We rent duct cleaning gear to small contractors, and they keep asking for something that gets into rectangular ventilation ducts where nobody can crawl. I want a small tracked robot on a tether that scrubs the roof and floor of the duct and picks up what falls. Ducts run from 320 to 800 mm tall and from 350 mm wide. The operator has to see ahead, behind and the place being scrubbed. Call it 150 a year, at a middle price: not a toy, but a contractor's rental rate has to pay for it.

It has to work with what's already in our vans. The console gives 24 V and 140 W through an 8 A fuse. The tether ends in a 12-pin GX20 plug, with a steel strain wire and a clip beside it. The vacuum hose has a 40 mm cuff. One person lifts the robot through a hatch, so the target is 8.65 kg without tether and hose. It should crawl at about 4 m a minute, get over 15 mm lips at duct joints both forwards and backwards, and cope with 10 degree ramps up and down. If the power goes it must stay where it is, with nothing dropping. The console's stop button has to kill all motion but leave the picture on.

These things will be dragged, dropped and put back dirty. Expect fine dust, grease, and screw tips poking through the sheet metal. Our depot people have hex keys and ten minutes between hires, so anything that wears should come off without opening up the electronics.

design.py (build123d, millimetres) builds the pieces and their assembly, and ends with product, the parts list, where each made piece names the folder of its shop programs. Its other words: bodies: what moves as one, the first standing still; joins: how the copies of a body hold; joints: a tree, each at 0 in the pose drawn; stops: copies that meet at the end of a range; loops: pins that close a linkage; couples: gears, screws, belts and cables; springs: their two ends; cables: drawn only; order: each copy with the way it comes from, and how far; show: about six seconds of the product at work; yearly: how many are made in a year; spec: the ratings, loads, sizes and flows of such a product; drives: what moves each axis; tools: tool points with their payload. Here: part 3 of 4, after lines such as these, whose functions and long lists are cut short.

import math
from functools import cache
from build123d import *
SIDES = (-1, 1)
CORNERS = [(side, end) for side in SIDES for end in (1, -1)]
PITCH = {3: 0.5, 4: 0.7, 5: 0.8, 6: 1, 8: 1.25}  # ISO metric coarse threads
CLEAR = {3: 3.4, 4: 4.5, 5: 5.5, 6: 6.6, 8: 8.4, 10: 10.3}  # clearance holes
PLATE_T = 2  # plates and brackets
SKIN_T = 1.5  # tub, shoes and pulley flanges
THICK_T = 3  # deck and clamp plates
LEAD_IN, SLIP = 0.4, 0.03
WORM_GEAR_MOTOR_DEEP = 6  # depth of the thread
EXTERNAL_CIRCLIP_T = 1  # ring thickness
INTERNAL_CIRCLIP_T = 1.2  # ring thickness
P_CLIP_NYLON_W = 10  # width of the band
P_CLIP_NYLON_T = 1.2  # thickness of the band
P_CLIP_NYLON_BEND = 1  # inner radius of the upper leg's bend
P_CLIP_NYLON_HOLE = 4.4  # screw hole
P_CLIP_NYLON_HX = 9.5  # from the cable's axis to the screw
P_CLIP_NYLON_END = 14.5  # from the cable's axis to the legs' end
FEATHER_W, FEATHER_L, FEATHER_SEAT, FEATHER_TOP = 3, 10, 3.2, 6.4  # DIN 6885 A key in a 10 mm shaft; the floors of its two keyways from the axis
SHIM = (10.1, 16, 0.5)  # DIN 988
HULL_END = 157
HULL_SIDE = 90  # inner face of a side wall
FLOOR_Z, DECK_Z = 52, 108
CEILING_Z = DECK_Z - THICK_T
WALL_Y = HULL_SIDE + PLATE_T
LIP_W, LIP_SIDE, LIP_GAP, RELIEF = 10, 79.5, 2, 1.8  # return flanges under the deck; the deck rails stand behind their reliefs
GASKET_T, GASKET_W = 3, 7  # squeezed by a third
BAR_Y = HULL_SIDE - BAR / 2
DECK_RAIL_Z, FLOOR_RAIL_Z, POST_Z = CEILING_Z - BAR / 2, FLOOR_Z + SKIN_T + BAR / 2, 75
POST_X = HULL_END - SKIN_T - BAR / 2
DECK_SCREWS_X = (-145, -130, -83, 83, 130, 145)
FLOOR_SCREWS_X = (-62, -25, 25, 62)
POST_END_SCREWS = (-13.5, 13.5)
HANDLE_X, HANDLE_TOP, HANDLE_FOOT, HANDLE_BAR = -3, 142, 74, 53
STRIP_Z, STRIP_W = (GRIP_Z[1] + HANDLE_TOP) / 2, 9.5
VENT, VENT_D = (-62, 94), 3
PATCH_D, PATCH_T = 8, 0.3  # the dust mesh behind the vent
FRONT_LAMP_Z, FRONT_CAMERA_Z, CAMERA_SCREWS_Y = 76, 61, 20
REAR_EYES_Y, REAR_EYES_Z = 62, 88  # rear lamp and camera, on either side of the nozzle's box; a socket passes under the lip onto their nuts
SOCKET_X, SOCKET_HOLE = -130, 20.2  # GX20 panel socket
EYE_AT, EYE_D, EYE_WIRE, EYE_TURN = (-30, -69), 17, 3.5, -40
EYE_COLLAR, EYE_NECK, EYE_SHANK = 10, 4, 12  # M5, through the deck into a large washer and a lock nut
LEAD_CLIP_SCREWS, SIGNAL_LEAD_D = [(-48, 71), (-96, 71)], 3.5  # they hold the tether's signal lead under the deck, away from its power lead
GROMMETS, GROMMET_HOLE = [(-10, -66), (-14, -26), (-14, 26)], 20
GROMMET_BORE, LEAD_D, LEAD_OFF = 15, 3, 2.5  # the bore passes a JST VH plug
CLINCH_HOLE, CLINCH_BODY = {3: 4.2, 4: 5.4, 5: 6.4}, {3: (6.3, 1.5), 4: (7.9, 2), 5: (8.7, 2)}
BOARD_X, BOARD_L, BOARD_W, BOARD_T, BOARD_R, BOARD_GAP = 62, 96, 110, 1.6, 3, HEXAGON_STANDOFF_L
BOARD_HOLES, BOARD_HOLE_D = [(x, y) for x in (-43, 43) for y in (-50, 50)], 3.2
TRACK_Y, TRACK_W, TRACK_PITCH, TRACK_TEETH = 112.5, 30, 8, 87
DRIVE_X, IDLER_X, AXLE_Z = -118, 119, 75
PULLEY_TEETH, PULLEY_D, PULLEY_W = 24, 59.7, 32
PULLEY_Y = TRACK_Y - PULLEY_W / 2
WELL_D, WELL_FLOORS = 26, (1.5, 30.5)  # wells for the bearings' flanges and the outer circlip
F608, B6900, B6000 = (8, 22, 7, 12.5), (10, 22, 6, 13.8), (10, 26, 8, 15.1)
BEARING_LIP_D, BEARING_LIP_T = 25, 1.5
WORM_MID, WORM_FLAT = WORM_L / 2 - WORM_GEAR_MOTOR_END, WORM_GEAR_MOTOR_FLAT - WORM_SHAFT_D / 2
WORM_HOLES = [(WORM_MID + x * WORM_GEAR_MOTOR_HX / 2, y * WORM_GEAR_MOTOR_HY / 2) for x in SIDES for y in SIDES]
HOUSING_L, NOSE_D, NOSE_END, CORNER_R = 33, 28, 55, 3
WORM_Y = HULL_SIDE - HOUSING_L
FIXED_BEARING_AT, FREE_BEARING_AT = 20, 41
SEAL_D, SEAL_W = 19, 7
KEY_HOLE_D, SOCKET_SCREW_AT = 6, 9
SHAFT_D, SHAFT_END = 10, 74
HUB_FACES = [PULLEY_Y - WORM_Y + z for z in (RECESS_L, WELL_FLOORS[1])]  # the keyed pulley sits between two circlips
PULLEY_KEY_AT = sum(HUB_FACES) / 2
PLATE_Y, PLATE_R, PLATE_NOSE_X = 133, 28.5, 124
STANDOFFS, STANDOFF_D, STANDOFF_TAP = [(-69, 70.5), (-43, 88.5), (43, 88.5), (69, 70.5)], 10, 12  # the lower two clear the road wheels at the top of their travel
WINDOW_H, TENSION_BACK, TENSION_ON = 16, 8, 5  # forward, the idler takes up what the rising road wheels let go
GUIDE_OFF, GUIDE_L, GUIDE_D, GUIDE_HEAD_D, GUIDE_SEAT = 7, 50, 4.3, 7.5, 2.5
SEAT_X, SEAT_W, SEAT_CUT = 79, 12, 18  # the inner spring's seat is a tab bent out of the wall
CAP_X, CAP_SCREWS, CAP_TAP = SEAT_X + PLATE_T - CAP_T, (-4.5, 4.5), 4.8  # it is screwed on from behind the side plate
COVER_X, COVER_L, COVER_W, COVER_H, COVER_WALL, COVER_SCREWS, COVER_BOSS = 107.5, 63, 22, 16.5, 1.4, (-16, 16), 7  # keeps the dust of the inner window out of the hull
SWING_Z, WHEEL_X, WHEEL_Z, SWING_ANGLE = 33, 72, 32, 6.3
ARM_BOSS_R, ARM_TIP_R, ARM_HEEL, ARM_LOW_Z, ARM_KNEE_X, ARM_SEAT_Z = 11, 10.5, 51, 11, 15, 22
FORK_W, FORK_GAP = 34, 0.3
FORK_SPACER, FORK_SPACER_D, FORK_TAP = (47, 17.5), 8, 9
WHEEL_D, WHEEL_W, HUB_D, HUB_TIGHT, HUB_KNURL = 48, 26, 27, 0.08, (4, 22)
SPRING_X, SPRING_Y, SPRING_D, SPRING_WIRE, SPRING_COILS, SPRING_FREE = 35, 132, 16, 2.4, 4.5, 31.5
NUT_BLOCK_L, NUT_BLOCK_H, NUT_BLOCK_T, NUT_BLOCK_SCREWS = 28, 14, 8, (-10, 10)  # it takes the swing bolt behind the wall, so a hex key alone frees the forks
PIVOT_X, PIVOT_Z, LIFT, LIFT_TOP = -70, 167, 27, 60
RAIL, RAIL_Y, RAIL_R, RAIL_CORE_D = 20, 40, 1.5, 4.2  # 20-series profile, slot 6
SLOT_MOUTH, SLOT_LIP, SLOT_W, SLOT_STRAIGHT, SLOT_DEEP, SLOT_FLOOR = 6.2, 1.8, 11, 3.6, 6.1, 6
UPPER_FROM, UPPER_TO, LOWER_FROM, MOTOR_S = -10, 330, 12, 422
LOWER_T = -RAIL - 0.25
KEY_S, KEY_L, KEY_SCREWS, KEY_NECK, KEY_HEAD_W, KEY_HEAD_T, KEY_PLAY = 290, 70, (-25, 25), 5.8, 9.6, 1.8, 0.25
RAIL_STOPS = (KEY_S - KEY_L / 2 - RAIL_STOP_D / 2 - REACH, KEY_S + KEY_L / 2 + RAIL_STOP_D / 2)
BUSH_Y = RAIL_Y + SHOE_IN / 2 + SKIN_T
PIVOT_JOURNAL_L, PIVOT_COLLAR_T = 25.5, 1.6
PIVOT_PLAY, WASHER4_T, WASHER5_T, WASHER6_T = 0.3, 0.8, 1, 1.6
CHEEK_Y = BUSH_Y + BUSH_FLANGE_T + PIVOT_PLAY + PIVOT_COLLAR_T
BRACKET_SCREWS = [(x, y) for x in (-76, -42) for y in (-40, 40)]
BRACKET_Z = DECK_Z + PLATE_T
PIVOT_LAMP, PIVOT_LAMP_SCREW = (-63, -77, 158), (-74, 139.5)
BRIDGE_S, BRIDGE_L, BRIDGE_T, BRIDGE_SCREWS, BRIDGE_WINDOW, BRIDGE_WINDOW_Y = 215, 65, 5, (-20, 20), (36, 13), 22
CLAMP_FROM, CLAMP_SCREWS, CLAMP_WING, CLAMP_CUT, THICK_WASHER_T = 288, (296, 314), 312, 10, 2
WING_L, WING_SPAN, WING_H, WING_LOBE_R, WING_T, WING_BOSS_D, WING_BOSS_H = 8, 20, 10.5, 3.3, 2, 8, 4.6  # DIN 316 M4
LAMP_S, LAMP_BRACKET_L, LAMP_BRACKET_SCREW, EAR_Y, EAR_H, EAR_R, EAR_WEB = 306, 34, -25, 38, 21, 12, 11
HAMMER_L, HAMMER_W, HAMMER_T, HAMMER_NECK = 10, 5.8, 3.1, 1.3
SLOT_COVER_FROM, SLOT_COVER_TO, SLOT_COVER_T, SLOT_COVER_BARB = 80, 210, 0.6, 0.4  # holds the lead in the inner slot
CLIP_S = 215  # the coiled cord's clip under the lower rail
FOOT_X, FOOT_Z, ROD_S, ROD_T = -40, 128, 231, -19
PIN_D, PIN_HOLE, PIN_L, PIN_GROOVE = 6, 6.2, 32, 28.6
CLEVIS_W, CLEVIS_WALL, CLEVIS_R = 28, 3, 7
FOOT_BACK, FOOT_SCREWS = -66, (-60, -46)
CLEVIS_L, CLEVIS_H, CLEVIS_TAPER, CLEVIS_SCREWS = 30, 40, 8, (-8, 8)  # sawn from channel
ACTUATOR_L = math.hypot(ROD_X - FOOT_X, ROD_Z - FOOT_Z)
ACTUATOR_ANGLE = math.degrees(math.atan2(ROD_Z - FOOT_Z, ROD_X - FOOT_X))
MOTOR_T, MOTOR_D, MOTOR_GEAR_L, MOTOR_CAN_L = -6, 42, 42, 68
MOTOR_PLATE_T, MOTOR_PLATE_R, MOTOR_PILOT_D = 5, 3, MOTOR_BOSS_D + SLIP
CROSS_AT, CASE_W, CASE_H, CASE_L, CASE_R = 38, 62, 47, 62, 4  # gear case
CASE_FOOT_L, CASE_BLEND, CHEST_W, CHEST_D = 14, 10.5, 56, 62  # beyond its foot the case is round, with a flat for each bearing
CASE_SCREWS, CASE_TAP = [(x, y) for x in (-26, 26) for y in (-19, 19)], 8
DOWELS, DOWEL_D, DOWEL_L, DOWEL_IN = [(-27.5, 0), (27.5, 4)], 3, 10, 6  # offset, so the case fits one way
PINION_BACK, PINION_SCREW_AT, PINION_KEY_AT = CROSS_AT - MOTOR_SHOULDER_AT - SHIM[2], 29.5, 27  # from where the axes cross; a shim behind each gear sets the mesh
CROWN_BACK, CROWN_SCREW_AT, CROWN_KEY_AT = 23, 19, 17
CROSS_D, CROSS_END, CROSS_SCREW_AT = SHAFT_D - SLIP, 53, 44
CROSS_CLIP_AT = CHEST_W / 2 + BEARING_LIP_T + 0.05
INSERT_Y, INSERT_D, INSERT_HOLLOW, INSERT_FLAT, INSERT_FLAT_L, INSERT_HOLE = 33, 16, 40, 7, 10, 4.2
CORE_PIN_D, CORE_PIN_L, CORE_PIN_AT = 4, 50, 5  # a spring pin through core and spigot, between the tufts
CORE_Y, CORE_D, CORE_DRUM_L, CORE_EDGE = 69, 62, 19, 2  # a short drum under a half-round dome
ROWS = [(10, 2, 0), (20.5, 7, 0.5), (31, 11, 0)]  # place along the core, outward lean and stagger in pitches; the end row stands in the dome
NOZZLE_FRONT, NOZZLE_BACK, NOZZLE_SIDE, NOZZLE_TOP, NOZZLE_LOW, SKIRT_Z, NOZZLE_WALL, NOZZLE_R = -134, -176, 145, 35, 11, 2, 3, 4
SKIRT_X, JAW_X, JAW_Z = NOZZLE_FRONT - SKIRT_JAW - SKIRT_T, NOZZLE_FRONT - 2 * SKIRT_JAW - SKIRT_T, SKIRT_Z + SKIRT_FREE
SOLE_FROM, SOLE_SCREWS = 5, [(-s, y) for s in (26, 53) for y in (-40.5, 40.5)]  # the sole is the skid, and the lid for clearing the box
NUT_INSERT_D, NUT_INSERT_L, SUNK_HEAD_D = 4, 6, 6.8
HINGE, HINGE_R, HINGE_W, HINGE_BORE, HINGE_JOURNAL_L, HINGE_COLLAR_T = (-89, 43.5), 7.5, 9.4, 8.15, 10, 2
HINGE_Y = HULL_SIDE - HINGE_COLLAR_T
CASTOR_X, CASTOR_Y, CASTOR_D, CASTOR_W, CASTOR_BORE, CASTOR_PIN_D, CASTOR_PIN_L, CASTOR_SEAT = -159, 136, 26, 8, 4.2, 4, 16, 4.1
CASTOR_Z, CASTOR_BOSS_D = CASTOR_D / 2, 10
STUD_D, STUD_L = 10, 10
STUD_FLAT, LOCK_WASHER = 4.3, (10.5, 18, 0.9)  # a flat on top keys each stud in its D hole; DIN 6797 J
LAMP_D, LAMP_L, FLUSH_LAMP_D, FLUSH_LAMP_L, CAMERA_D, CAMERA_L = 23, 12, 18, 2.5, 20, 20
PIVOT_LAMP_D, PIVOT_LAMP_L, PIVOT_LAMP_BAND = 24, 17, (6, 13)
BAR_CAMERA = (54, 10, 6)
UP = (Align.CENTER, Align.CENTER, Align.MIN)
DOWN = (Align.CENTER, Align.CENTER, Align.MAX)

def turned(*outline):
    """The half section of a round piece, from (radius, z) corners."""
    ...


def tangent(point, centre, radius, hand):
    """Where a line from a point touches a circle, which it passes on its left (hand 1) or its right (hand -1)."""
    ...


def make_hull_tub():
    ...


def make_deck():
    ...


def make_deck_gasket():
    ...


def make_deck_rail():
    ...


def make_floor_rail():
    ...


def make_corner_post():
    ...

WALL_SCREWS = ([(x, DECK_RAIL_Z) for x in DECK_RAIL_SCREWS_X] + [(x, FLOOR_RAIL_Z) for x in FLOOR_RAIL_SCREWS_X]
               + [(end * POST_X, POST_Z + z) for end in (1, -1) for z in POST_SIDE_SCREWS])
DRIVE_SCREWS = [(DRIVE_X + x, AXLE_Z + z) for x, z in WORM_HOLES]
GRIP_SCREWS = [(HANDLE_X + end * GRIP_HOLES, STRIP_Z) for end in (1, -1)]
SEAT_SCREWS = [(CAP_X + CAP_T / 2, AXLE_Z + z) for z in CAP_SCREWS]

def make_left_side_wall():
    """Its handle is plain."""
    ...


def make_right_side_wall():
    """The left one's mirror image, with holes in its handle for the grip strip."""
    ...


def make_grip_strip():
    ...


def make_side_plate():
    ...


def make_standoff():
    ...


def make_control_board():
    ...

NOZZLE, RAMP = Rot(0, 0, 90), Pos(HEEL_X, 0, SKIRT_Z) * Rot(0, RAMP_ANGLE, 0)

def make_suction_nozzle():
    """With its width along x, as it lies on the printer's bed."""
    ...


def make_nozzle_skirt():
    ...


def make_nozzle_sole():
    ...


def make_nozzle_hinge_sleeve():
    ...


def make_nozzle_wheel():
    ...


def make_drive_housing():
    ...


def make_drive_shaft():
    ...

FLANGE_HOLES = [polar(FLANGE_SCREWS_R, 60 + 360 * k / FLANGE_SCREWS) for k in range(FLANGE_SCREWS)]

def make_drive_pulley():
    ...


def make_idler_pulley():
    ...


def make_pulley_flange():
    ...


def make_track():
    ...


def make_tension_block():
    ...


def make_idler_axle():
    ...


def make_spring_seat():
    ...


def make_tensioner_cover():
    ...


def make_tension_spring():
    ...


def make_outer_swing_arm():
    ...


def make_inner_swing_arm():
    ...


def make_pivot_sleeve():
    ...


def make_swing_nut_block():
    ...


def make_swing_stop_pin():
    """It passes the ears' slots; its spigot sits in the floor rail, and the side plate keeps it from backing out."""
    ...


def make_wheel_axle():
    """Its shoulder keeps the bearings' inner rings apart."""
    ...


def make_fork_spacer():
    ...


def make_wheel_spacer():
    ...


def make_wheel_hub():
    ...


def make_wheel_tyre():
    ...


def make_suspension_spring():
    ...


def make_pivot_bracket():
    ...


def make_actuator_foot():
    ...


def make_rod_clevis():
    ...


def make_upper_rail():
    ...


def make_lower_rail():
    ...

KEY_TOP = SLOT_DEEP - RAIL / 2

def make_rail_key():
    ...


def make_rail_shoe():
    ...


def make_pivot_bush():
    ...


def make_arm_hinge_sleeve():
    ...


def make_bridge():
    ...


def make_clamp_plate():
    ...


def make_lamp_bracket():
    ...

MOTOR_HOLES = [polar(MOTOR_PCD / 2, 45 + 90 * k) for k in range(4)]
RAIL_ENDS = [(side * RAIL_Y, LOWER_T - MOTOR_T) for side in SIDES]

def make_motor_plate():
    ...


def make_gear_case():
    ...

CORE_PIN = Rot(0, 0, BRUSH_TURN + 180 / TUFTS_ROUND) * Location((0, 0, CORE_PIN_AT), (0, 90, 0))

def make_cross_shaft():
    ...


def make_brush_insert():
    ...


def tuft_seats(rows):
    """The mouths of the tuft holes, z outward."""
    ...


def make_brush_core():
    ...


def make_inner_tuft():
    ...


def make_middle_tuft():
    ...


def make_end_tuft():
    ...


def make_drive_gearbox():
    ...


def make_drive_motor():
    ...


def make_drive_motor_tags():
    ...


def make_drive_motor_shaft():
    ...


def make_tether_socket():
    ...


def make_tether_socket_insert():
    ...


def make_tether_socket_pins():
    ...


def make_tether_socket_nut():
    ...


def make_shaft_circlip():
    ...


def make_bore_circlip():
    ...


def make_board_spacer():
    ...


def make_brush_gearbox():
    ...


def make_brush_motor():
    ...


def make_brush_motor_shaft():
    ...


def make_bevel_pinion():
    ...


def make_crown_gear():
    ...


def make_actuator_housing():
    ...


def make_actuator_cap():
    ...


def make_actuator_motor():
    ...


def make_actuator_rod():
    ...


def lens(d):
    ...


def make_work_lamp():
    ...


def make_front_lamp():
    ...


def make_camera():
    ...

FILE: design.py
def make_front_camera():
    wide, high, deep = BAR_CAMERA
    with BuildPart() as camera:
        with BuildSketch():
            with Locations((0, -2)):
                RectangleRounded(wide, high, 2)
            with Locations((0, 0.5)):
                RectangleRounded(wide / 2, high, 2)
        extrude(amount=deep)
        chamfer(camera.faces().sort_by(Axis.Z)[-1].edges(), 1)
        with Locations((0, 0, deep)):
            Cylinder(CAMERA_D / 2 - 6, 1.5, align=DOWN, mode=Mode.SUBTRACT)
        with Locations([(side * CAMERA_SCREWS_Y, 0) for side in SIDES]):
            Cylinder(1.5, deep - 0.8, align=UP, mode=Mode.SUBTRACT)
    return camera.part


def make_pivot_lamp():
    r, (start, end) = PIVOT_LAMP_D / 2, PIVOT_LAMP_BAND
    with BuildPart() as lamp:
        revolve(turned((0, 0), (r - 2, 0), (r, 2), (r, start), (r - 1.5, start), (r - 1.5, end), (r, end), (r, PIVOT_LAMP_L), (r - 3.5, PIVOT_LAMP_L),
                       (r - 3.5, PIVOT_LAMP_L - 1.5), (0, PIVOT_LAMP_L - 1.5)), Axis.Z)
    return lamp.part


def make_pivot_lamp_stand():
    """The lamp's band and foot: z along the lamp, x toward the cheek, y down."""
    r, (start, end) = PIVOT_LAMP_D / 2, PIVOT_LAMP_BAND
    cheek, eye = -CHEEK_Y - PLATE_T - PIVOT_LAMP[1], (PIVOT_LAMP[2] - PIVOT_LAMP_SCREW[1], PIVOT_LAMP[0] - PIVOT_LAMP_SCREW[0])
    with BuildPart() as stand:
        with BuildSketch(Plane.XY.offset(start)):
            Circle(r - 0.3)
            with Locations((0, r - 1.5)):
                Rectangle(cheek, SKIN_T, align=Align.MIN)
            Circle(r - 1.5, mode=Mode.SUBTRACT)
        extrude(amount=end - start)
        with BuildSketch(Plane.YZ.offset(cheek)):
            with Locations(eye):
                Circle(5)
                Rectangle(eye[0] - r + 1.5, 10, align=(Align.MAX, Align.CENTER))
                Circle(CLEAR[4] / 2, mode=Mode.SUBTRACT)
        extrude(amount=-SKIN_T)
    return stand.part


def make_tether_eye():
    """Its ring is turned toward the socket, in the line of the tether's strain wire."""
    with BuildPart() as bolt:
        revolve(turned((0, 0), (EYE_COLLAR / 2, 0), (EYE_COLLAR / 2, 1.5), (EYE_COLLAR / 4, EYE_NECK), (0, EYE_NECK)), Axis.Z)
        add(shank(5, EYE_SHANK))
        with Locations(Location((0, 0, EYE_D / 2 + EYE_NECK / 2), (90, 0, 0))):
            Torus((EYE_D - EYE_WIRE) / 2, EYE_WIRE / 2)
    return bolt.part


def make_grommet():
    r, bore = GROMMET_HOLE / 2, GROMMET_BORE / 2
    with BuildPart() as grommet:
        revolve(turned((bore, 2), (r + 1.2, 2), (r + 2, 1.2), (r + 2, 0), (r, 0), (r, -THICK_T), (r + 0.6, -THICK_T), (r + 0.6, -THICK_T - 0.5), (r - 0.5, -THICK_T - 2), (bore, -THICK_T - 2)), Axis.Z)
    return grommet.part


def make_lead_seal(*leads):
    """Fills a grommet round its leads, and grips them."""
    with BuildPart() as seal:
        with Locations((0, 0, 2)):
            Cylinder(GROMMET_BORE / 2 + 0.4, THICK_T + 4, align=DOWN)
        with Locations([(x, 0) for x in leads]):
            Hole(LEAD_D / 2)
    return seal.part


def make_vent_patch():
    with BuildPart() as patch:
        Cylinder(PATCH_D / 2, PATCH_T, align=UP)
    return patch.part


def make_slot_cover():
    """z runs along the rail, and -y into its slot."""
    side, inner = SLOT_MOUTH / 2, SLOT_MOUTH / 2 - SLOT_COVER_T
    half = [(side, 0), (side, -SLOT_LIP), (side + SLOT_COVER_BARB, -SLOT_LIP), (side, -SLOT_LIP - 1), (inner, -SLOT_LIP - 1), (inner, -SLOT_COVER_T)]
    with BuildPart() as strip:
        with BuildSketch(Plane.XY.offset(SLOT_COVER_FROM)):
            Polygon(*half[::-1], *[(-x, y) for x, y in half], align=None)
        extrude(amount=SLOT_COVER_TO - SLOT_COVER_FROM)
    return strip.part


def make_cord_clip(d):
    r, b = d / 2 + P_CLIP_NYLON_T / 2, P_CLIP_NYLON_BEND + P_CLIP_NYLON_T / 2  # to the middle of the band: the loop, the upper leg's bend
    zl, zu = r + P_CLIP_NYLON_T / 2, 1.5 * P_CLIP_NYLON_T + 0.2
    fall = math.asin((zl - zu - b) / (r + b))
    xb = (r + b) * math.cos(fall)
    deg = math.degrees(fall)
    with BuildPart() as band:
        with BuildLine(Plane.XZ) as path:
            Line((P_CLIP_NYLON_END, P_CLIP_NYLON_T / 2), (0, P_CLIP_NYLON_T / 2))
            CenterArc((0, zl), r, -90, -270 - deg)
            CenterArc((xb, zu + b), b, 180 - deg, 90 + deg)
            Line((xb, zu), (P_CLIP_NYLON_END, zu))
        with BuildSketch(Plane(origin=(P_CLIP_NYLON_END, 0, P_CLIP_NYLON_T / 2), x_dir=(0, 1, 0), z_dir=(-1, 0, 0))):
            Rectangle(P_CLIP_NYLON_W, P_CLIP_NYLON_T)
        sweep(path=path.line)
        with Locations((P_CLIP_NYLON_HX, 0)):
            Cylinder(P_CLIP_NYLON_HOLE / 2, 10, mode=Mode.SUBTRACT)
        fillet(band.edges().filter_by(Axis.Z).group_by(Axis.X)[-1], 0.4 * P_CLIP_NYLON_W)  # the legs' rounded ends
    return band.part


def make_shaft_seal():
    r, outside = SHAFT_D / 2, SEAL_D / 2
    with BuildPart() as seal:
        revolve(turned((outside - 0.3, 0), (outside, -0.7), (outside, 0.7 - SEAL_W), (outside - 0.3, -SEAL_W), (outside - 1.2, -SEAL_W), (outside - 1.2, -2), (r + 2, -2),
                       (r + 2.4, -6.4), (r + 1.5, -6.6), (r, -5), (r + 1.4, -2), (r + 1.5, 0)), Axis.Z)
    return seal.part


# Standard parts

def bearing_inner(size, start=0):
    with BuildPart() as ring:
        with Locations((0, 0, start)):
            Cylinder(size[3] / 2, size[2], align=UP)
        Hole(size[0] / 2)
    return ring.part


def bearing_outer(size, flanged=False):
    """With its seals. A flanged bearing's flange seats on z = 0."""
    low = BEARING_LIP_T - size[2] if flanged else 0
    high, r, bore = low + size[2], size[1] / 2, size[3] / 2 + 0.03
    rim = [(r, 0), (BEARING_LIP_D / 2, 0), (BEARING_LIP_D / 2, high)] if flanged else [(r, high)]
    with BuildPart() as ring:
        revolve(turned((bore, low + 0.3), (r - 1.5, low + 0.3), (r - 1.5, low), (r, low), *rim, (r - 1.5, high), (r - 1.5, high - 0.3), (bore, high - 0.3)), Axis.Z)
    return ring.part


def shank(d, length):
    with BuildPart() as rod:
        Cylinder(d / 2, length, align=DOWN)
        chamfer(rod.faces().sort_by(Axis.Z)[0].edges(), min(0.12 * d, 0.6))
    return rod.part


def hexagon(flats, start, end):
    with BuildPart() as prism:
        with BuildSketch(Plane.XY.offset(start)):
            RegularPolygon(flats / 2, 6, major_radius=False)
        extrude(amount=end - start)
    return prism.part


@cache
def make_button_screw(d, length):
    head, high, key = {3: (5.7, 1.65, 2), 4: (7.6, 2.2, 2.5), 5: (9.5, 2.75, 3), 6: (10.5, 3.3, 4), 8: (14, 4.4, 5)}[d]
    with BuildPart() as screw:
        with BuildSketch(Plane.XZ):
            with BuildLine():
                Polyline((0.2 * head, high), (0, high), (0, 0), (head / 2, 0), (head / 2, 0.15 * high))
                ThreePointArc((head / 2, 0.15 * high), (0.37 * head, 0.68 * high), (0.2 * head, high))
            make_face()
        revolve(axis=Axis.Z)
        add(shank(d, length))
        add(hexagon(key, 0.4 * high, high), mode=Mode.SUBTRACT)
    return screw.part


@cache
def make_cap_screw(d, length):
    head, key = {3: (5.5, 2.5), 4: (7, 3), 5: (8.5, 4)}[d]
    with BuildPart() as screw:
        Cylinder(head / 2, d, align=UP)
        chamfer(screw.faces().sort_by(Axis.Z)[-1].edges(), 0.08 * d)
        add(shank(d, length))
        add(hexagon(key, 0.45 * d, d), mode=Mode.SUBTRACT)
    return screw.part


@cache
def make_set_screw(d, length):
    with BuildPart() as screw:
        add(shank(d, length))
        add(hexagon(d / 2, -0.39 * length, 0), mode=Mode.SUBTRACT)
    return screw.part


def make_sunk_screw(d, length):
    with BuildPart() as screw:
        Cone(d / 2, 1.12 * d, 0.62 * d, align=DOWN)
        add(shank(d, length))
        add(hexagon(2 * d / 3, -d / 2, 0), mode=Mode.SUBTRACT)
    return screw.part


def make_parallel_key():
    with BuildPart() as key:
        with BuildSketch():
            SlotOverall(FEATHER_L, FEATHER_W)
        extrude(amount=FEATHER_W)
        chamfer(key.faces().filter_by(Axis.Z).edges(), 0.2)
    return key.part


def make_core_pin():
    with BuildPart() as pin:
        Cylinder(CORE_PIN_D / 2, CORE_PIN_L)
        chamfer(pin.edges().filter_by(GeomType.CIRCLE), LEAD_IN)
        Hole(0.3 * CORE_PIN_D)
        Box(CORE_PIN_D, 0.5, CORE_PIN_L, align=(Align.MIN, Align.CENTER, Align.CENTER), mode=Mode.SUBTRACT)
    return pin.part


def make_wing_screw():
    lobe, foot, neck = (WING_SPAN / 2 - WING_LOBE_R, WING_H - WING_LOBE_R), (WING_BOSS_D / 3, 1), (1, WING_BOSS_H - 0.5)
    with BuildPart() as screw:
        Cone(WING_BOSS_D / 2, WING_BOSS_D / 2 - 0.5, WING_BOSS_H, align=UP)
        with BuildSketch(Plane.XZ):
            with Locations(lobe):
                Circle(WING_LOBE_R)
            Polygon(foot, tangent(foot, lobe, WING_LOBE_R, 1), tangent(neck, lobe, WING_LOBE_R, -1), neck, align=None)
            mirror(about=Plane.YZ)
        extrude(amount=WING_T / 2, both=True)
        add(shank(4, WING_L))
    return screw.part


@cache
def make_nut(d, flats, high, collar=0):
    with BuildPart() as nut:
        add(hexagon(flats, 0, high))
        if collar:
            with Locations((0, 0, high)):
                Cone(0.47 * flats, 0.4 * flats, collar, align=UP)
        Hole(d / 2)
    return nut.part


@cache
def make_washer(bore, outside, thickness):
    with BuildPart() as washer:
        Cylinder(outside / 2, thickness, align=UP)
        Hole(bore / 2)
    return washer.part


def make_lock_washer():
    """Its inner teeth are drawn pressed flat."""
    bore, outside, thickness = LOCK_WASHER
    with BuildPart() as washer:
        with BuildSketch():
            Circle(outside / 2)
            Circle(bore / 2, mode=Mode.SUBTRACT)
            with PolarLocations(bore / 2, 9):
                Rectangle((outside - bore) / 2, 2 * thickness, mode=Mode.SUBTRACT)
        extrude(amount=thickness)
    return washer.part


def make_clinch_nut(d):
    with BuildPart() as nut:
        Cylinder(CLINCH_BODY[d][0] / 2, CLINCH_BODY[d][1], align=UP)
        Cylinder(CLINCH_HOLE[d] / 2, 0.9, align=DOWN)
        Hole(d / 2)
    return nut.part


def make_threaded_insert():
    with BuildPart() as insert:
        Cylinder(NUT_INSERT_D / 2, NUT_INSERT_L, align=DOWN)
        Hole(1.5)
    return insert.part


def make_hammer_nut(d):
    with BuildPart() as nut:
        Box(HAMMER_W, HAMMER_L, HAMMER_T, align=DOWN)
        chamfer(nut.edges().filter_by(Axis.X).group_by(Axis.Z)[0], 1)
        Box(HAMMER_W, HAMMER_W, HAMMER_NECK, align=UP)
        Hole(d / 2)
    return nut.part


def make_dowel(d, length):
    with BuildPart() as pin:
        Cylinder(d / 2, length, align=UP)
        chamfer(pin.edges().filter_by(GeomType.CIRCLE), d / 10)
    return pin.part


def make_clevis_pin():
    r = PIN_D / 2
    with BuildPart() as pin:
        revolve(turned((0, 2), (4.3, 2), (5, 1.3), (5, 0), (r, 0), (r, -PIN_GROOVE), (2.5, -PIN_GROOVE), (2.5, -PIN_GROOVE - 0.75), (r, -PIN_GROOVE - 0.75),
                       (r, 0.6 - PIN_L), (r - 0.6, -PIN_L), (0, -PIN_L)), Axis.Z)
    return pin.part


def make_e_clip():
    with BuildPart() as clip:
        with BuildSketch():
            Circle(5.5)
            Circle(2.5, mode=Mode.SUBTRACT)
            Rectangle(4.1, 11, align=(Align.CENTER, Align.MAX), mode=Mode.SUBTRACT)
        extrude(amount=0.7)
    return clip.part


# Places

def outward(side, x, y, z):
    """On one side of the robot, y from its middle, with z pointing away from the middle."""
    return Location((x, side * y, z), (-90 * side, 0, 0))


def inward(side, x, y, z):
    return Location((x, side * y, z), (90 * side, 0, 0))


def upright(side, y, thickness):
    """For a plate drawn in x and z, whose inner face is y from the middle."""
    return Location((0, side * y + (thickness if side > 0 else 0), 0), (90, 0, 0))


def lengthwise(end, x, y, z):
    """With z pointing forward (end 1) or backward, and y up."""
    return Location(Plane((x, y, z), x_dir=(0, end, 0), z_dir=(end, 0, 0)))


def radial(z, tip, length):
    """For a set screw or key along +x whose tip lies at the radius tip."""
    return Location((tip + length, 0, z), (0, 90, 0))


FLIP = Rot(180, 0, 0)
FACES = (FLIP, Location())  # toward the hull, away from it
ARM = Pos(PIVOT_X, 0, PIVOT_Z) * Rot(0, -LIFT, 0)
ACTUATOR = Pos(FOOT_X, 0, FOOT_Z) * Rot(0, -ACTUATOR_ANGLE, 0)
HEAD = ARM * lengthwise(1, MOTOR_S, 0, MOTOR_T)
CROSS = HEAD * Pos(0, 0, CROSS_AT) * Rot(0, 90, 0)
BOARD = Pos(BOARD_X, 0, CEILING_Z - BOARD_GAP) * FLIP
WORMS = [outward(side, DRIVE_X, WORM_Y, AXLE_Z) for side in SIDES]
MOTORS = [place * Rot(0, 0, 180) for place in WORMS]
SHAFTS = [place * Rot(0, 0, -90 * side) for side, place in zip(SIDES, WORMS)]  # flats and keys up
DRIVE_PULLEYS = [place * Pos(0, 0, PULLEY_Y - WORM_Y) for place in SHAFTS]
IDLERS = [outward(side, IDLER_X, PULLEY_Y, AXLE_Z) * Rot(0, 0, -90 * side) for side in SIDES]
IDLER_BEARINGS = [place * Pos(0, 0, z) * face for place in IDLERS for z, face in zip(WELL_FLOORS, FACES)]
FLANGES = [place * Pos(0, 0, PULLEY_W) for place in DRIVE_PULLEYS + IDLERS]
TENSIONERS = [place for side in SIDES for place in (outward(side, 0, PLATE_Y + PLATE_T, AXLE_Z), inward(side, 0, HULL_SIDE, AXLE_Z))]
FORK_Y = [(WALL_Y + PLATE_Y) / 2 + end * (PLATE_T + FORK_GAP) / 2 for side, end in CORNERS]
WHEELS = [outward(side, end * WHEEL_X, y, WHEEL_Z) for (side, end), y in zip(CORNERS, FORK_Y)]
FORK_SPACERS = [outward(side, end * FORK_SPACER[0], y, FORK_SPACER[1]) for (side, end), y in zip(CORNERS, FORK_Y)]
BRUSHES = [CROSS * face for face in FACES]
PINION = HEAD * Pos(0, 0, CROSS_AT)
KEYS = [place * radial(z, FEATHER_SEAT, 0) for places, z in ((SHAFTS, PULLEY_KEY_AT), ([PINION], -PINION_KEY_AT), ([CROSS], -CROWN_KEY_AT)) for place in places]
CORE_PINS = [place * Pos(0, 0, CORE_Y) * CORE_PIN for place in BRUSHES]
SOLE = RAMP * FLIP
SOLE_HOLES = [SOLE * Pos(x, y) for x, y in SOLE_SCREWS]
HINGES = [inward(side, HINGE[0], HINGE_Y, HINGE[1]) for side in SIDES]
INNER_ARMS, OUTER_ARMS = ([Pos(0, side * (y + way * (FORK_W + PLATE_T) / 2), 0) * Rot(0, 0, 90 - 90 * end) * Rot(90, 0, 0) for (side, end), y in zip(CORNERS, FORK_Y)]
                          for way in (-1, 1))
HULL_SCREWS = {
    "floor": [Pos(x, side * BAR_Y, FLOOR_Z) * FLIP for side in SIDES for x in FLOOR_SCREWS_X],
    "end": [lengthwise(end, end * HULL_END, side * BAR_Y, POST_Z + z) for end in (1, -1) for side in SIDES for z in POST_END_SCREWS],
    "wall": [outward(side, x, WALL_Y, z) for side in SIDES for x, z in WALL_SCREWS],
    "deck": [Pos(x, side * BAR_Y, DECK_Z) for side in SIDES for x in DECK_SCREWS_X]}
BRIDGE_SLOTS = [ARM * Pos(BRIDGE_S + s, side * RAIL_Y, RAIL / 2) for side in SIDES for s in BRIDGE_SCREWS]
LAMP_SLOTS = [ARM * Pos(LAMP_S + LAMP_BRACKET_SCREW, side * RAIL_Y, RAIL / 2) for side in SIDES]
CLAMP_SLOTS = [ARM * outward(side, s, RAIL_Y + RAIL / 2, 0) for side in SIDES for s in CLAMP_SCREWS]
WING_SLOTS = [ARM * outward(side, CLAMP_WING, RAIL_Y + RAIL / 2, LOWER_T) for side in SIDES]
CLIP_SLOT = ARM * Pos(CLIP_S, -RAIL_Y, LOWER_T - RAIL / 2) * FLIP
CORD_CLIP = CLIP_SLOT * Rot(0, 0, 90) * Pos(-P_CLIP_NYLON_HX, 0, 0)
CLIP_TOP = 2 * P_CLIP_NYLON_T + 0.2
LEAD_CLIP_SEATS = [Pos(x, y, CEILING_Z) * FLIP for x, y in LEAD_CLIP_SCREWS]
LEAD_CLIPS = [place * Rot(0, 0, -90) * Pos(-P_CLIP_NYLON_HX, 0, 0) for place in LEAD_CLIP_SEATS]
COVERS = [inward(side, COVER_X, HULL_SIDE, AXLE_Z) for side in SIDES]
COVER_HOLES = [place * Pos(0, z, 0) for place in COVERS for z in COVER_SCREWS]
DECK_GROMMETS = [Pos(x, y, DECK_Z) for x, y in GROMMETS]
SOCKET = Pos(SOCKET_X, 0, CEILING_Z)
WORK_LAMPS = [ARM * lengthwise(1, LAMP_S, -EAR_Y, RAIL / 2 + EAR_H), lengthwise(-1, -HULL_END, -REAR_EYES_Y, REAR_EYES_Z)]
CAMERAS = [ARM * lengthwise(1, LAMP_S, EAR_Y, RAIL / 2 + EAR_H), lengthwise(-1, -HULL_END, REAR_EYES_Y, REAR_EYES_Z)]
FRONT_LAMP = lengthwise(1, HULL_END, 0, FRONT_LAMP_Z)
FRONT_CAMERA = lengthwise(1, HULL_END, 0, FRONT_CAMERA_Z)
STUDS = [(WORK_LAMPS[0], PLATE_T), (CAMERAS[0], PLATE_T), (WORK_LAMPS[1], SKIN_T), (CAMERAS[1], SKIN_T), (FRONT_LAMP, SKIN_T)]
STUD_SEATS = [place * FLIP * Pos(0, 0, sheet) for place, sheet in STUDS]
REAR_LIGHT = Location(Plane(PIVOT_LAMP, x_dir=(0, 1, 0), z_dir=(-1, 0, 0)))
PINS = [place * outward(-1, 0, CLEVIS_W / 2, 0) for place in (ACTUATOR, ACTUATOR * Pos(ACTUATOR_L, 0, 0))]
PIVOTS = [inward(side, PIVOT_X, CHEEK_Y - PIVOT_COLLAR_T, PIVOT_Z) for side in SIDES]
TUFTS = {f"{name} bristle tuft": [place * Pos(0, 0, CORE_Y) * seat for place in BRUSHES for seat in tuft_seats([row])] for name, row in zip(("Inner", "Middle", "End"), ROWS)}


def copies(piece, places):
    return [place * piece for place in places]


def shifted(places, z):
    return [place * Pos(0, 0, z) for place in places]


def both_faces(places, z):
    return [place * face * Pos(0, 0, z) for place in places for face in FACES]


if __name__ == "__main__":
    m4x10, m3x6, m5x8, m6x12 = make_button_screw(4, 10), make_button_screw(3, 6), make_button_screw(5, 8), make_button_screw(6, 12)
    washer4, washer5, washer6 = make_washer(4.3, 9, WASHER4_T), make_washer(5.3, 10, WASHER5_T), make_washer(6.4, 12, WASHER6_T)
    thick_washer = make_washer(5.3, 15, THICK_WASHER_T)
    f608_outer, f608_inner = bearing_outer(F608, True), bearing_inner(F608, BEARING_LIP_T - F608[2])
    standoffs = [(side, x, z) for side in SIDES for x, z in STANDOFFS]
    rails = [(side * RAIL_Y) for side in SIDES]
    assembly = Compound(children=[
        Location() * make_hull_tub(),  # Hull tub-1
        Pos(0, 0, CEILING_Z) * make_deck(),  # Deck-1
        *copies(make_deck_gasket(), [Pos(end * (HULL_END - LIP_W + GASKET_W / 2), 0, CEILING_Z - LIP_GAP) for end in (1, -1)]),  # Deck gasket
        *copies(make_deck_rail(), [Pos(0, side * BAR_Y, DECK_RAIL_Z) for side in SIDES]),  # Deck rail
        *copies(make_floor_rail(), [Pos(0, side * BAR_Y, FLOOR_RAIL_Z) for side in SIDES]),  # Floor rail
        *copies(make_corner_post(), [Location((end * POST_X, side * BAR_Y, POST_Z), (0, 90, 0)) for side, end in CORNERS]),  # Corner post
        upright(-1, HULL_SIDE, PLATE_T) * make_right_side_wall(),  # Right side wall-1
        upright(1, HULL_SIDE, PLATE_T) * make_left_side_wall(),  # Left side wall-1
        *copies(make_side_plate(), [upright(side, PLATE_Y, PLATE_T) for side in SIDES]),  # Side plate
        outward(-1, HANDLE_X, WALL_Y, STRIP_Z) * make_grip_strip(),  # Grip strip-1
        *copies(make_button_screw(3, 5), [outward(-1, x, WALL_Y + THICK_T, z) for x, z in GRIP_SCREWS]),  # Grip screw
        *copies(m4x10, HULL_SCREWS["floor"]),  # Floor screw
        *copies(m4x10, HULL_SCREWS["end"]),  # End screw
        *copies(m4x10, HULL_SCREWS["wall"]),  # Wall screw
        *copies(m4x10, HULL_SCREWS["deck"]),  # Deck screw
        *copies(make_standoff(), [outward(side, x, WALL_Y, z) for side, x, z in standoffs]),  # Standoff
        *copies(m6x12, [inward(side, x, HULL_SIDE, z) for side, x, z in standoffs]),  # Standoff screw
        *copies(washer6, [outward(side, x, PLATE_Y + PLATE_T, z) for side, x, z in standoffs]),  # Plate washer
        *copies(m6x12, [outward(side, x, PLATE_Y + PLATE_T + WASHER6_T, z) for side, x, z in standoffs]),  # Plate screw
        NOZZLE * make_suction_nozzle(),  # Suction nozzle-1
        *copies(make_threaded_insert(), SOLE_HOLES),  # Nozzle insert
        SOLE * make_nozzle_sole(),  # Nozzle sole-1
        *copies(make_sunk_screw(3, 8), shifted(SOLE_HOLES, PLATE_T)),  # Sole screw
        lengthwise(1, SKIRT_X, 0, SKIRT_Z) * make_nozzle_skirt(),  # Nozzle skirt-1
        *copies(make_nozzle_hinge_sleeve(), HINGES),  # Nozzle hinge sleeve
        *copies(thick_washer, shifted(HINGES, HINGE_JOURNAL_L)),  # Nozzle washer
        *copies(make_button_screw(5, 20), shifted(HINGES, HINGE_JOURNAL_L + THICK_WASHER_T)),  # Nozzle screw
        *copies(make_clinch_nut(5), [outward(side, HINGE[0], WALL_Y, HINGE[1]) for side in SIDES]),  # Nozzle clinch nut
        *copies(make_nozzle_wheel(), [outward(side, CASTOR_X, CASTOR_Y - CASTOR_W / 2, CASTOR_Z) for side in SIDES]),  # Nozzle wheel
        *copies(make_dowel(CASTOR_PIN_D, CASTOR_PIN_L), [inward(side, CASTOR_X, NOZZLE_SIDE - 1, CASTOR_Z) for side in SIDES]),  # Nozzle pin
        BOARD * make_control_board(),  # Control board-1
        *copies(make_board_spacer(), [BOARD * Pos(x, y, -BOARD_GAP) for x, y in BOARD_HOLES]),  # Board spacer
        *copies(m3x6, [BOARD * Pos(x, y, BOARD_T) for x, y in BOARD_HOLES]),  # Board screw
        *copies(make_button_screw(3, 8), [Pos(BOARD_X + x, y, DECK_Z) for x, y in BOARD_HOLES]),  # Spacer screw
        SOCKET * make_tether_socket(),  # Tether socket-1
        SOCKET * make_tether_socket_insert(),  # Tether socket insert-1
        SOCKET * make_tether_socket_pins(),  # Tether socket pins-1
        SOCKET * Pos(0, 0, THICK_T - 2) * make_tether_socket_nut(),  # Tether socket nut-1
        Pos(*EYE_AT, DECK_Z) * Rot(0, 0, EYE_TURN) * make_tether_eye(),  # Tether eye-1
        Pos(*EYE_AT, CEILING_Z) * FLIP * make_washer(5.3, 15, WASHER5_T),  # Eye washer-1
        Pos(*EYE_AT, CEILING_Z - WASHER5_T) * FLIP * make_nut(5, 8, 4.7, 1.5),  # Eye nut-1
        *copies(make_button_screw(4, 12), [Pos(x, y, DECK_Z) for x, y in LEAD_CLIP_SCREWS]),  # Lead clip screw
        *copies(make_cord_clip(SIGNAL_LEAD_D), LEAD_CLIPS),  # Lead clip
        *copies(make_nut(4, 7, 3.2, 1.8), shifted(LEAD_CLIP_SEATS, CLIP_TOP)),  # Lead clip nut
        *copies(make_grommet(), DECK_GROMMETS),  # Grommet
        *copies(make_lead_seal(-LEAD_OFF, LEAD_OFF), DECK_GROMMETS[::2]),  # Twin lead seal
        DECK_GROMMETS[1] * make_lead_seal(0),  # Single lead seal-1
        lengthwise(-1, HULL_END - SKIN_T, *VENT) * make_vent_patch(),  # Vent patch-1
        *copies(make_clinch_nut(5), [Pos(x, y, CEILING_Z) * FLIP for x, y in BRACKET_SCREWS]),  # Bracket clinch nut
        *copies(make_clinch_nut(4), [Pos(x, 0, CEILING_Z) * FLIP for x in FOOT_SCREWS]),  # Foot clinch nut
        FRONT_LAMP * make_front_lamp(),  # Front lamp-1
        FRONT_LAMP * Pos(0, 0, FLUSH_LAMP_L) * lens(FLUSH_LAMP_D - 4),  # Front lamp lens-1
        FRONT_CAMERA * make_front_camera(),  # Front camera-1
        FRONT_CAMERA * Pos(0, 0, BAR_CAMERA[2]) * lens(CAMERA_D - 12),  # Front camera lens-1
        *copies(m3x6, [FRONT_CAMERA * Pos(side * CAMERA_SCREWS_Y, 0, -SKIN_T) * FLIP for side in SIDES]),  # Camera screw
        *copies(make_work_lamp(), WORK_LAMPS),  # Work lamp
        *copies(lens(LAMP_D - 6), shifted(WORK_LAMPS, LAMP_L)),  # Work lamp lens
        *copies(make_camera(), CAMERAS),  # Camera
        *copies(lens(CAMERA_D - 12), shifted(CAMERAS, CAMERA_L)),  # Camera lens
        *copies(make_lock_washer(), STUD_SEATS),  # Stud lock washer
        *copies(make_nut(STUD_D, 16, 5), shifted(STUD_SEATS, LOCK_WASHER[2])),  # Stud nut
        REAR_LIGHT * make_pivot_lamp(),  # Pivot lamp-1
        REAR_LIGHT * make_pivot_lamp_stand(),  # Pivot lamp stand-1
        REAR_LIGHT * Pos(0, 0, PIVOT_LAMP_L) * lens(PIVOT_LAMP_D - 7),  # Pivot lamp lens-1
        outward(-1, PIVOT_LAMP_SCREW[0], CHEEK_Y + PLATE_T + SKIN_T, PIVOT_LAMP_SCREW[1]) * make_button_screw(4, 6),  # Lamp screw-1
        inward(-1, PIVOT_LAMP_SCREW[0], CHEEK_Y, PIVOT_LAMP_SCREW[1]) * make_clinch_nut(4),  # Lamp clinch nut-1

        *copies(make_drive_gearbox(), MOTORS),  # Drive gearbox
        *copies(make_drive_motor(), MOTORS),  # Drive motor
        *copies(make_drive_motor_tags(), MOTORS),  # Drive motor tags
        *copies(make_drive_motor_shaft(), SHAFTS),  # Drive motor shaft
        *copies(make_drive_housing(), WORMS),  # Drive housing
        *copies(make_button_screw(4, 40), [outward(side, x, WALL_Y, z) for side in SIDES for x, z in DRIVE_SCREWS]),  # Drive screw
        *copies(make_drive_shaft(), SHAFTS),  # Drive shaft
        *copies(make_set_screw(4, 4), [place * radial(SOCKET_SCREW_AT, WORM_FLAT, 4) for place in SHAFTS]),  # Socket set screw
        *copies(bearing_outer(B6000), shifted(WORMS, FIXED_BEARING_AT)),  # Fixed bearing outer ring
        *copies(bearing_inner(B6000), shifted(WORMS, FIXED_BEARING_AT)),  # Fixed bearing inner ring
        *copies(bearing_outer(B6900), shifted(WORMS, FREE_BEARING_AT)),  # Free bearing outer ring
        *copies(bearing_inner(B6900), shifted(WORMS, FREE_BEARING_AT)),  # Free bearing inner ring
        *copies(make_bore_circlip(), shifted(WORMS, FIXED_BEARING_AT - INTERNAL_CIRCLIP_T)),  # Bore circlip
        *copies(make_shaft_circlip(), shifted(WORMS, FIXED_BEARING_AT + B6000[2]) + shifted(BRUSHES, CROSS_CLIP_AT)),  # Shaft circlip
        *copies(make_shaft_seal(), shifted(WORMS, NOSE_END)),  # Shaft seal
        *copies(make_drive_pulley(), DRIVE_PULLEYS),  # Drive pulley
        *copies(make_parallel_key(), KEYS),  # Parallel key

        *copies(make_shaft_circlip(), [place * Pos(0, 0, z) for place in SHAFTS for z in (HUB_FACES[0] - EXTERNAL_CIRCLIP_T, HUB_FACES[1] + 0.1)]),  # Pulley circlip
        *copies(make_idler_pulley(), IDLERS),  # Idler pulley
        *copies(make_pulley_flange(), FLANGES),  # Pulley flange
        *copies(make_button_screw(3, 8), [place * Pos(x, y, SKIN_T) for place in FLANGES for x, y in FLANGE_HOLES]),  # Flange screw
        *copies(f608_outer, IDLER_BEARINGS),  # Idler bearing outer ring
        *copies(f608_inner, IDLER_BEARINGS),  # Idler bearing inner ring
        *copies(make_idler_axle(), [outward(side, IDLER_X, (WALL_Y + PLATE_Y) / 2, AXLE_Z) for side in SIDES]),  # Idler axle
        *copies(make_track(), [Location((0, side * TRACK_Y, 0), (90, 0, 0)) for side in SIDES]),  # Track
        *copies(make_tension_block(), [place * Pos(IDLER_X, 0, 0) for place in TENSIONERS]),  # Tension block
        *copies(make_tension_spring(), [place * Location((SEAT_X + PLATE_T, 0, GUIDE_OFF), (0, 90, 0)) for place in TENSIONERS]),  # Tension spring
        *copies(make_cap_screw(4, GUIDE_L), [place * Location((IDLER_X + GUIDE_SEAT + TENSION_ON, 0, GUIDE_OFF), (0, 90, 0)) for place in TENSIONERS]),  # Guide screw
        *copies(make_nut(4, 7, 2.2), [place * Location((SEAT_X, 0, GUIDE_OFF), (0, -90, 0)) * Rot(0, 0, 30) for place in TENSIONERS[1::2]]),  # Guide nut
        *copies(make_spring_seat(), [place * Location((CAP_X, 0, 0), (0, 90, 0)) for place in TENSIONERS[::2]]),  # Spring seat
        *copies(m3x6, [inward(side, x, PLATE_Y, z) for side in SIDES for x, z in SEAT_SCREWS]),  # Seat screw
        *copies(make_tensioner_cover(), COVERS),  # Tensioner cover
        *copies(make_button_screw(3, 20), shifted(COVER_HOLES, COVER_H)),  # Cover screw
        *copies(make_clinch_nut(3), [place * FLIP * Pos(0, 0, PLATE_T) for place in COVER_HOLES]),  # Cover clinch nut

        *copies(make_outer_swing_arm(), OUTER_ARMS),  # Outer swing arm
        *copies(make_inner_swing_arm(), INNER_ARMS),  # Inner swing arm
        *copies(make_wheel_axle(), shifted(WHEELS, -FORK_W / 2)),  # Wheel axle
        *copies(make_fork_spacer(), shifted(FORK_SPACERS, -FORK_W / 2)),  # Fork spacer
        *copies(washer5, both_faces(WHEELS, FORK_W / 2 + PLATE_T)),  # Axle washer
        *copies(make_button_screw(5, 10), both_faces(WHEELS, FORK_W / 2 + PLATE_T + WASHER5_T)),  # Axle screw
        *copies(m4x10, both_faces(FORK_SPACERS, FORK_W / 2 + PLATE_T)),  # Fork screw
        *copies(make_wheel_spacer(), both_faces(WHEELS, WHEEL_W / 2 + BEARING_LIP_T)),  # Wheel spacer
        *copies(make_wheel_hub(), shifted(WHEELS, -WHEEL_W / 2)),  # Wheel hub
        *copies(make_wheel_tyre(), shifted(WHEELS, -WHEEL_W / 2)),  # Wheel tyre
        *copies(f608_outer, both_faces(WHEELS, WHEEL_W / 2)),  # Wheel bearing outer ring
        *copies(f608_inner, both_faces(WHEELS, WHEEL_W / 2)),  # Wheel bearing inner ring
        *copies(make_suspension_spring(), [Pos(end * SPRING_X, side * SPRING_Y, ARM_SEAT_Z) for side, end in CORNERS]),  # Suspension spring
        *copies(make_pivot_sleeve(), [outward(side, 0, WALL_Y, SWING_Z) for side in SIDES]),  # Pivot sleeve
        *copies(make_button_screw(8, 55), [outward(side, 0, PLATE_Y + PLATE_T, SWING_Z) for side in SIDES]),  # Swing bolt
        *copies(make_swing_nut_block(), [inward(side, 0, HULL_SIDE, SWING_Z) for side in SIDES]),  # Swing nut block
        *copies(make_sunk_screw(3, 8), [outward(side, x, WALL_Y, SWING_Z) for side in SIDES for x in NUT_BLOCK_SCREWS]),  # Nut block screw
        *copies(make_swing_stop_pin(), [outward(side, 0, WALL_Y, FLOOR_RAIL_Z) for side in SIDES]),  # Swing stop pin

        Pos(0, 0, DECK_Z) * make_pivot_bracket(),  # Pivot bracket-1
        *copies(m5x8, [Pos(x, y, BRACKET_Z) for x, y in BRACKET_SCREWS]),  # Bracket screw
        Pos(FOOT_X, 0, BRACKET_Z) * make_actuator_foot(),  # Actuator foot-1
        *copies(m4x10, [Pos(x, 0, BRACKET_Z + PLATE_T) for x in FOOT_SCREWS]),  # Foot screw
        ACTUATOR * make_actuator_housing(),  # Actuator housing-1
        ACTUATOR * make_actuator_motor(),  # Actuator motor-1
        ACTUATOR * make_actuator_cap(),  # Actuator cap-1
        ACTUATOR * Pos(ACTUATOR_L, 0, 0) * make_actuator_rod(),  # Actuator rod-1
        *copies(make_clevis_pin(), PINS),  # Clevis pin
        *copies(make_e_clip(), shifted(PINS, -PIN_GROOVE - 0.72)),  # Pin clip
        *copies(make_arm_hinge_sleeve(), PIVOTS),  # Arm hinge sleeve
        *copies(thick_washer, shifted(PIVOTS, PIVOT_JOURNAL_L)),  # Pivot washer
        *copies(make_button_screw(5, 40), shifted(PIVOTS, PIVOT_JOURNAL_L + THICK_WASHER_T)),  # Pivot screw
        *copies(make_nut(5, 8, 4.7, 1.5), [place * FLIP * Pos(0, 0, PIVOT_COLLAR_T + PLATE_T) for place in PIVOTS]),  # Pivot nut
        *copies(make_upper_rail(), [ARM * lengthwise(1, 0, y, 0) for y in rails]),  # Upper rail
        *copies(make_rail_shoe(), [ARM * Pos(0, y, RAIL / 2 + SKIN_T) * FLIP for y in rails]),  # Rail shoe
        *copies(make_pivot_bush(), [ARM * outward(side, 0, BUSH_Y, 0) for side in SIDES]),  # Pivot bush
        ARM * Pos(BRIDGE_S, 0, RAIL / 2) * make_bridge(),  # Bridge-1
        ARM * Pos(ROD_S, 0, RAIL / 2) * FLIP * make_rod_clevis(),  # Rod clevis-1
        *copies(make_button_screw(4, 16), [ARM * Pos(ROD_S + s, 0, RAIL / 2 + BRIDGE_T) for s in CLEVIS_SCREWS]),  # Clevis screw
        *copies(make_nut(4, 7, 3.2, 1.8), [ARM * Pos(ROD_S + s, 0, RAIL / 2 - CLEVIS_WALL) * FLIP for s in CLEVIS_SCREWS]),  # Clevis nut
        ARM * Pos(LAMP_S, 0, RAIL / 2) * make_lamp_bracket(),  # Lamp bracket-1
        *copies(washer5, shifted(LAMP_SLOTS, PLATE_T)),  # Lamp bracket washer
        *copies(make_clamp_plate(), [ARM * upright(side, RAIL_Y + RAIL / 2, THICK_T) for side in SIDES]),  # Clamp plate
        *copies(make_hammer_nut(5), shifted(BRIDGE_SLOTS + LAMP_SLOTS + CLAMP_SLOTS, -SLOT_LIP)),  # Hammer nut
        *copies(make_hammer_nut(4), shifted(WING_SLOTS, -SLOT_LIP)),  # Clamp nut
        *copies(make_button_screw(5, 10), shifted(BRIDGE_SLOTS, BRIDGE_T)),  # Bridge screw with thread lock
        *copies(m5x8, shifted(LAMP_SLOTS + CLAMP_SLOTS, THICK_T)),  # Rail screw with thread lock
        *copies(washer4, shifted(WING_SLOTS, THICK_T)),  # Wing washer
        *copies(make_wing_screw(), shifted(WING_SLOTS, THICK_T + WASHER4_T)),  # Wing screw
        *copies(make_slot_cover(), [ARM * lengthwise(1, 0, side * (RAIL_Y - RAIL / 2), 0) * Rot(0, 0, 90 * side) for side in SIDES]),  # Slot cover
        *copies(make_rail_key(), [ARM * Pos(KEY_S, y, 0) for y in rails]),  # Rail key
        *copies(make_cap_screw(3, 16), [ARM * Pos(KEY_S + s, y, -KEY_TOP) for y in rails for s in KEY_SCREWS]),  # Key screw
        *copies(make_lower_rail(), [ARM * lengthwise(1, 0, y, LOWER_T) for y in rails]),  # Lower rail
        *copies(make_cap_screw(3, 8), [ARM * Pos(s, y, LOWER_T - KEY_TOP) for y in rails for s in RAIL_STOPS]),  # Rail stop screw
        CORD_CLIP * make_cord_clip(LEAD_D),  # Cord clip-1
        CLIP_SLOT * Pos(0, 0, -SLOT_LIP) * make_hammer_nut(4),  # Clip nut-1
        CLIP_SLOT * Pos(0, 0, CLIP_TOP) * washer4,  # Clip washer-1
        CLIP_SLOT * Pos(0, 0, CLIP_TOP + WASHER4_T) * make_button_screw(4, 8),  # Clip screw-1

        HEAD * make_motor_plate(),  # Motor plate-1
        *copies(washer5, [HEAD * Pos(x, y, MOTOR_PLATE_T) for x, y in RAIL_ENDS]),  # Rail end washer
        *copies(make_cap_screw(5, 16), [HEAD * Pos(x, y, MOTOR_PLATE_T + WASHER5_T) for x, y in RAIL_ENDS]),  # Rail end screw
        HEAD * make_brush_gearbox(),  # Brush gearbox-1
        HEAD * make_brush_motor(),  # Brush motor-1
        HEAD * make_brush_motor_shaft(),  # Brush motor shaft-1
        *copies(make_cap_screw(4, 12), [HEAD * Pos(x, y, MOTOR_PLATE_T) for x, y in MOTOR_HOLES]),  # Motor screw
        HEAD * Pos(0, 0, MOTOR_PLATE_T) * make_gear_case(),  # Gear case-1
        *copies(make_cap_screw(4, 12), [HEAD * Pos(x, y, 0) * FLIP for x, y in CASE_SCREWS]),  # Case screw
        *copies(make_dowel(DOWEL_D, DOWEL_L), [HEAD * Pos(x, y, MOTOR_PLATE_T + DOWEL_IN - DOWEL_L) for x, y in DOWELS]),  # Case dowel
        *copies(make_washer(*SHIM), [place * Pos(0, 0, -back - SHIM[2]) for place, back in ((PINION, PINION_BACK), (CROSS, CROWN_BACK))]),  # Gear shim
        PINION * make_bevel_pinion(),  # Bevel pinion-1
        CROSS * make_crown_gear(),  # Crown gear-1
        *copies(make_set_screw(4, 4), [place * radial(-z, FEATHER_SEAT + FEATHER_W, 4) for place, z in ((PINION, PINION_SCREW_AT), (CROSS, CROWN_SCREW_AT))]),  # Gear set screw
        CROSS * make_cross_shaft(),  # Cross shaft-1
        *copies(bearing_outer(B6900, True), shifted(BRUSHES, CHEST_W / 2)),  # Head bearing outer ring
        *copies(bearing_inner(B6900, BEARING_LIP_T - B6900[2]), shifted(BRUSHES, CHEST_W / 2)),  # Head bearing inner ring
        *copies(make_brush_insert(), shifted(BRUSHES, INSERT_Y)),  # Brush insert
        *copies(make_cap_screw(4, 16), [place * radial(CROSS_SCREW_AT, INSERT_FLAT, 0) for place in BRUSHES]),  # Brush cross screw
        *copies(make_brush_core(), shifted(BRUSHES, CORE_Y)),  # Brush core
        *copies(make_core_pin(), CORE_PINS),  # Core pin
        *copies(make_inner_tuft(), TUFTS["Inner bristle tuft"]),  # Inner bristle tuft
        *copies(make_middle_tuft(), TUFTS["Middle bristle tuft"]),  # Middle bristle tuft
        *copies(make_end_tuft(), TUFTS["End bristle tuft"]),  # End bristle tuft
    ])


def made(name, material, finish):
    return {name: {"folder": name.lower().replace(" ", "_"), "material": material, "finish": finish}}


def bought(names, what, finish="stainless steel", **more):
    return {name: {"bought": what, "finish": finish, **more} for name in names.split(", ")}


def thread(male, d, start, end, pitch=None):
    return {"male": male, "d": d, "pitch": pitch or PITCH[d], "from": list(start), "to": list(end)}


STAINLESS, STEEL, ALUMINIUM, ALUMINIUM_SHEET = "stainless steel 304", "steel DC01", "aluminium 6061-T6", "aluminium 5052-H32"
ACETAL, BRONZE, HARD_ALUMINIUM = "acetal (POM)", "phosphor bronze", "aluminium 7075-T6"
HARD_STAINLESS = "hardened stainless steel A286"  # clinch nuts of type SP, for stainless sheet to 90 HRB
BLACK, BRIGHT, ANODISED = "#2b2c2e paint", "stainless steel", "#1c1d20 anodised"
WORM_MOTOR = "worm gear motor 24 V 30 rpm, 1.8 N m, 58 x 40, shaft 8 mm"
BRUSH_MOTOR = "planetary gear motor 42 mm, 24 V, 19.2:1, 360 rpm, 1 N m, 3 A, keyed 10 mm shaft, suppressed with chokes and capacitors"
LINEAR_ACTUATOR = "electric linear actuator 24 V, 500 N, 7 mm/s, 1 A, stroke 50, with limit switches"
GX_SOCKET = "GX aviation connector, 20 mm panel socket, 12 pins, 125 V, 3 A"
STUD = [thread(True, STUD_D, (0, 0, 0), (0, 0, -STUD_L), 1)]

PIECES = {
    **made("Hull tub", ALUMINIUM_SHEET, BLACK), **made("Deck", ALUMINIUM_SHEET, BLACK), **made("Deck gasket", "foam", "black foam"),
    **made("Deck rail", ALUMINIUM, "aluminium"), **made("Floor rail", ALUMINIUM, "aluminium"), **made("Corner post", ALUMINIUM, "aluminium"),
    **made("Right side wall", STAINLESS, BRIGHT), **made("Left side wall", STAINLESS, BRIGHT),
    **made("Side plate", STAINLESS, BRIGHT), **made("Grip strip", ALUMINIUM_SHEET, "aluminium"), **made("Standoff", ALUMINIUM, "aluminium"),
    **made("Suction nozzle", "PETG", "#242526 plastic"), **made("Nozzle wheel", ACETAL, "#242526 plastic"), **made("Control board", "FR4", "green plastic"),
    **made("Drive housing", ALUMINIUM, "aluminium"), **made("Drive shaft", "stainless steel 303", BRIGHT),
    **made("Drive pulley", "free-cutting steel 11SMnPb30", "zinc steel"), **made("Idler pulley", ALUMINIUM, "aluminium"), **made("Pulley flange", ALUMINIUM_SHEET, "aluminium"),
    **made("Tension block", ACETAL, "#e6e4b0 plastic"), **made("Idler axle", "stainless steel 303", BRIGHT), **made("Tensioner cover", "PETG", "#242526 plastic"),
    **made("Tension spring", "spring steel", "blackened steel"), **made("Suspension spring", "spring steel", "blackened steel"),
    **made("Outer swing arm", STAINLESS, BRIGHT), **made("Inner swing arm", STAINLESS, BRIGHT), **made("Pivot sleeve", BRONZE, "bronze"),
    **made("Wheel axle", "stainless steel 303", BRIGHT), **made("Fork spacer", ALUMINIUM, "aluminium"), **made("Wheel spacer", ALUMINIUM, "aluminium"),
    **made("Wheel hub", ALUMINIUM, "aluminium"), **made("Wheel tyre", ACETAL, "#5b93c4 plastic"),
    **made("Pivot bracket", STEEL, BLACK), **made("Actuator foot", STAINLESS, BRIGHT), **made("Rod clevis", "aluminium 6063-T6", "aluminium"),
    **made("Upper rail", "aluminium 6063-T6", ANODISED), **made("Lower rail", "aluminium 6063-T6", ANODISED), **made("Rail key", HARD_ALUMINIUM, "#4b4a45 anodised"),
    **made("Rail shoe", STEEL, BLACK), **made("Pivot bush", BRONZE, "bronze"), **made("Lamp bracket", ALUMINIUM_SHEET, ANODISED),
    **made("Bridge", ALUMINIUM, ANODISED), **made("Clamp plate", ALUMINIUM, ANODISED),
    **made("Motor plate", ALUMINIUM, ANODISED), **made("Gear case", ALUMINIUM, ANODISED), **made("Cross shaft", HARD_ALUMINIUM, "aluminium"),
    **made("Brush insert", ALUMINIUM, "aluminium"), **made("Brush core", "PP", "white plastic"),
    **made("Nozzle sole", STAINLESS, BRIGHT), **made("Spring seat", "mild steel S235", BLACK), **made("Swing stop pin", "stainless steel 303", BRIGHT),
    **made("Swing nut block", "free-cutting steel 11SMnPb30", "zinc steel"),
    **made("Nozzle hinge sleeve", "stainless steel 303", BRIGHT), **made("Arm hinge sleeve", "stainless steel 303", BRIGHT), **made("Nozzle skirt", "rubber NBR", "black rubber"),

    **bought("Inner bristle tuft", "tuft of black polypropylene brush filament 0.7 x 214, 40 ends, staple-set", "#141517 plastic", material="PP", grams=2.9, flexible=True),
    **bought("Middle bristle tuft", "tuft of black polypropylene brush filament 0.7 x 177, 40 ends, staple-set", "#141517 plastic", material="PP", grams=2.4, flexible=True),
    **bought("End bristle tuft", "tuft of black polypropylene brush filament 0.7 x 200, 40 ends, staple-set", "#141517 plastic", material="PP", grams=2.7, flexible=True),
    **bought("Track", "double-sided timing belt HTD 8M, 8 mm pitch, 30 wide, endless, 696 long, 87 teeth", "black rubber", material="rubber", grams=120, flexible=True),
    **bought("Drive gearbox", WORM_MOTOR, "zinc alloy", material="zinc alloy", grams=230,
             threads=[thread(False, 4, (-x, y, 0), (-x, y, -WORM_GEAR_MOTOR_DEEP)) for x, y in WORM_HOLES]),
    **bought("Drive motor", WORM_MOTOR, "nickel", material="nickel steel", grams=160),
    **bought("Drive motor tags", WORM_MOTOR, "brass", material="brass", grams=0.22),
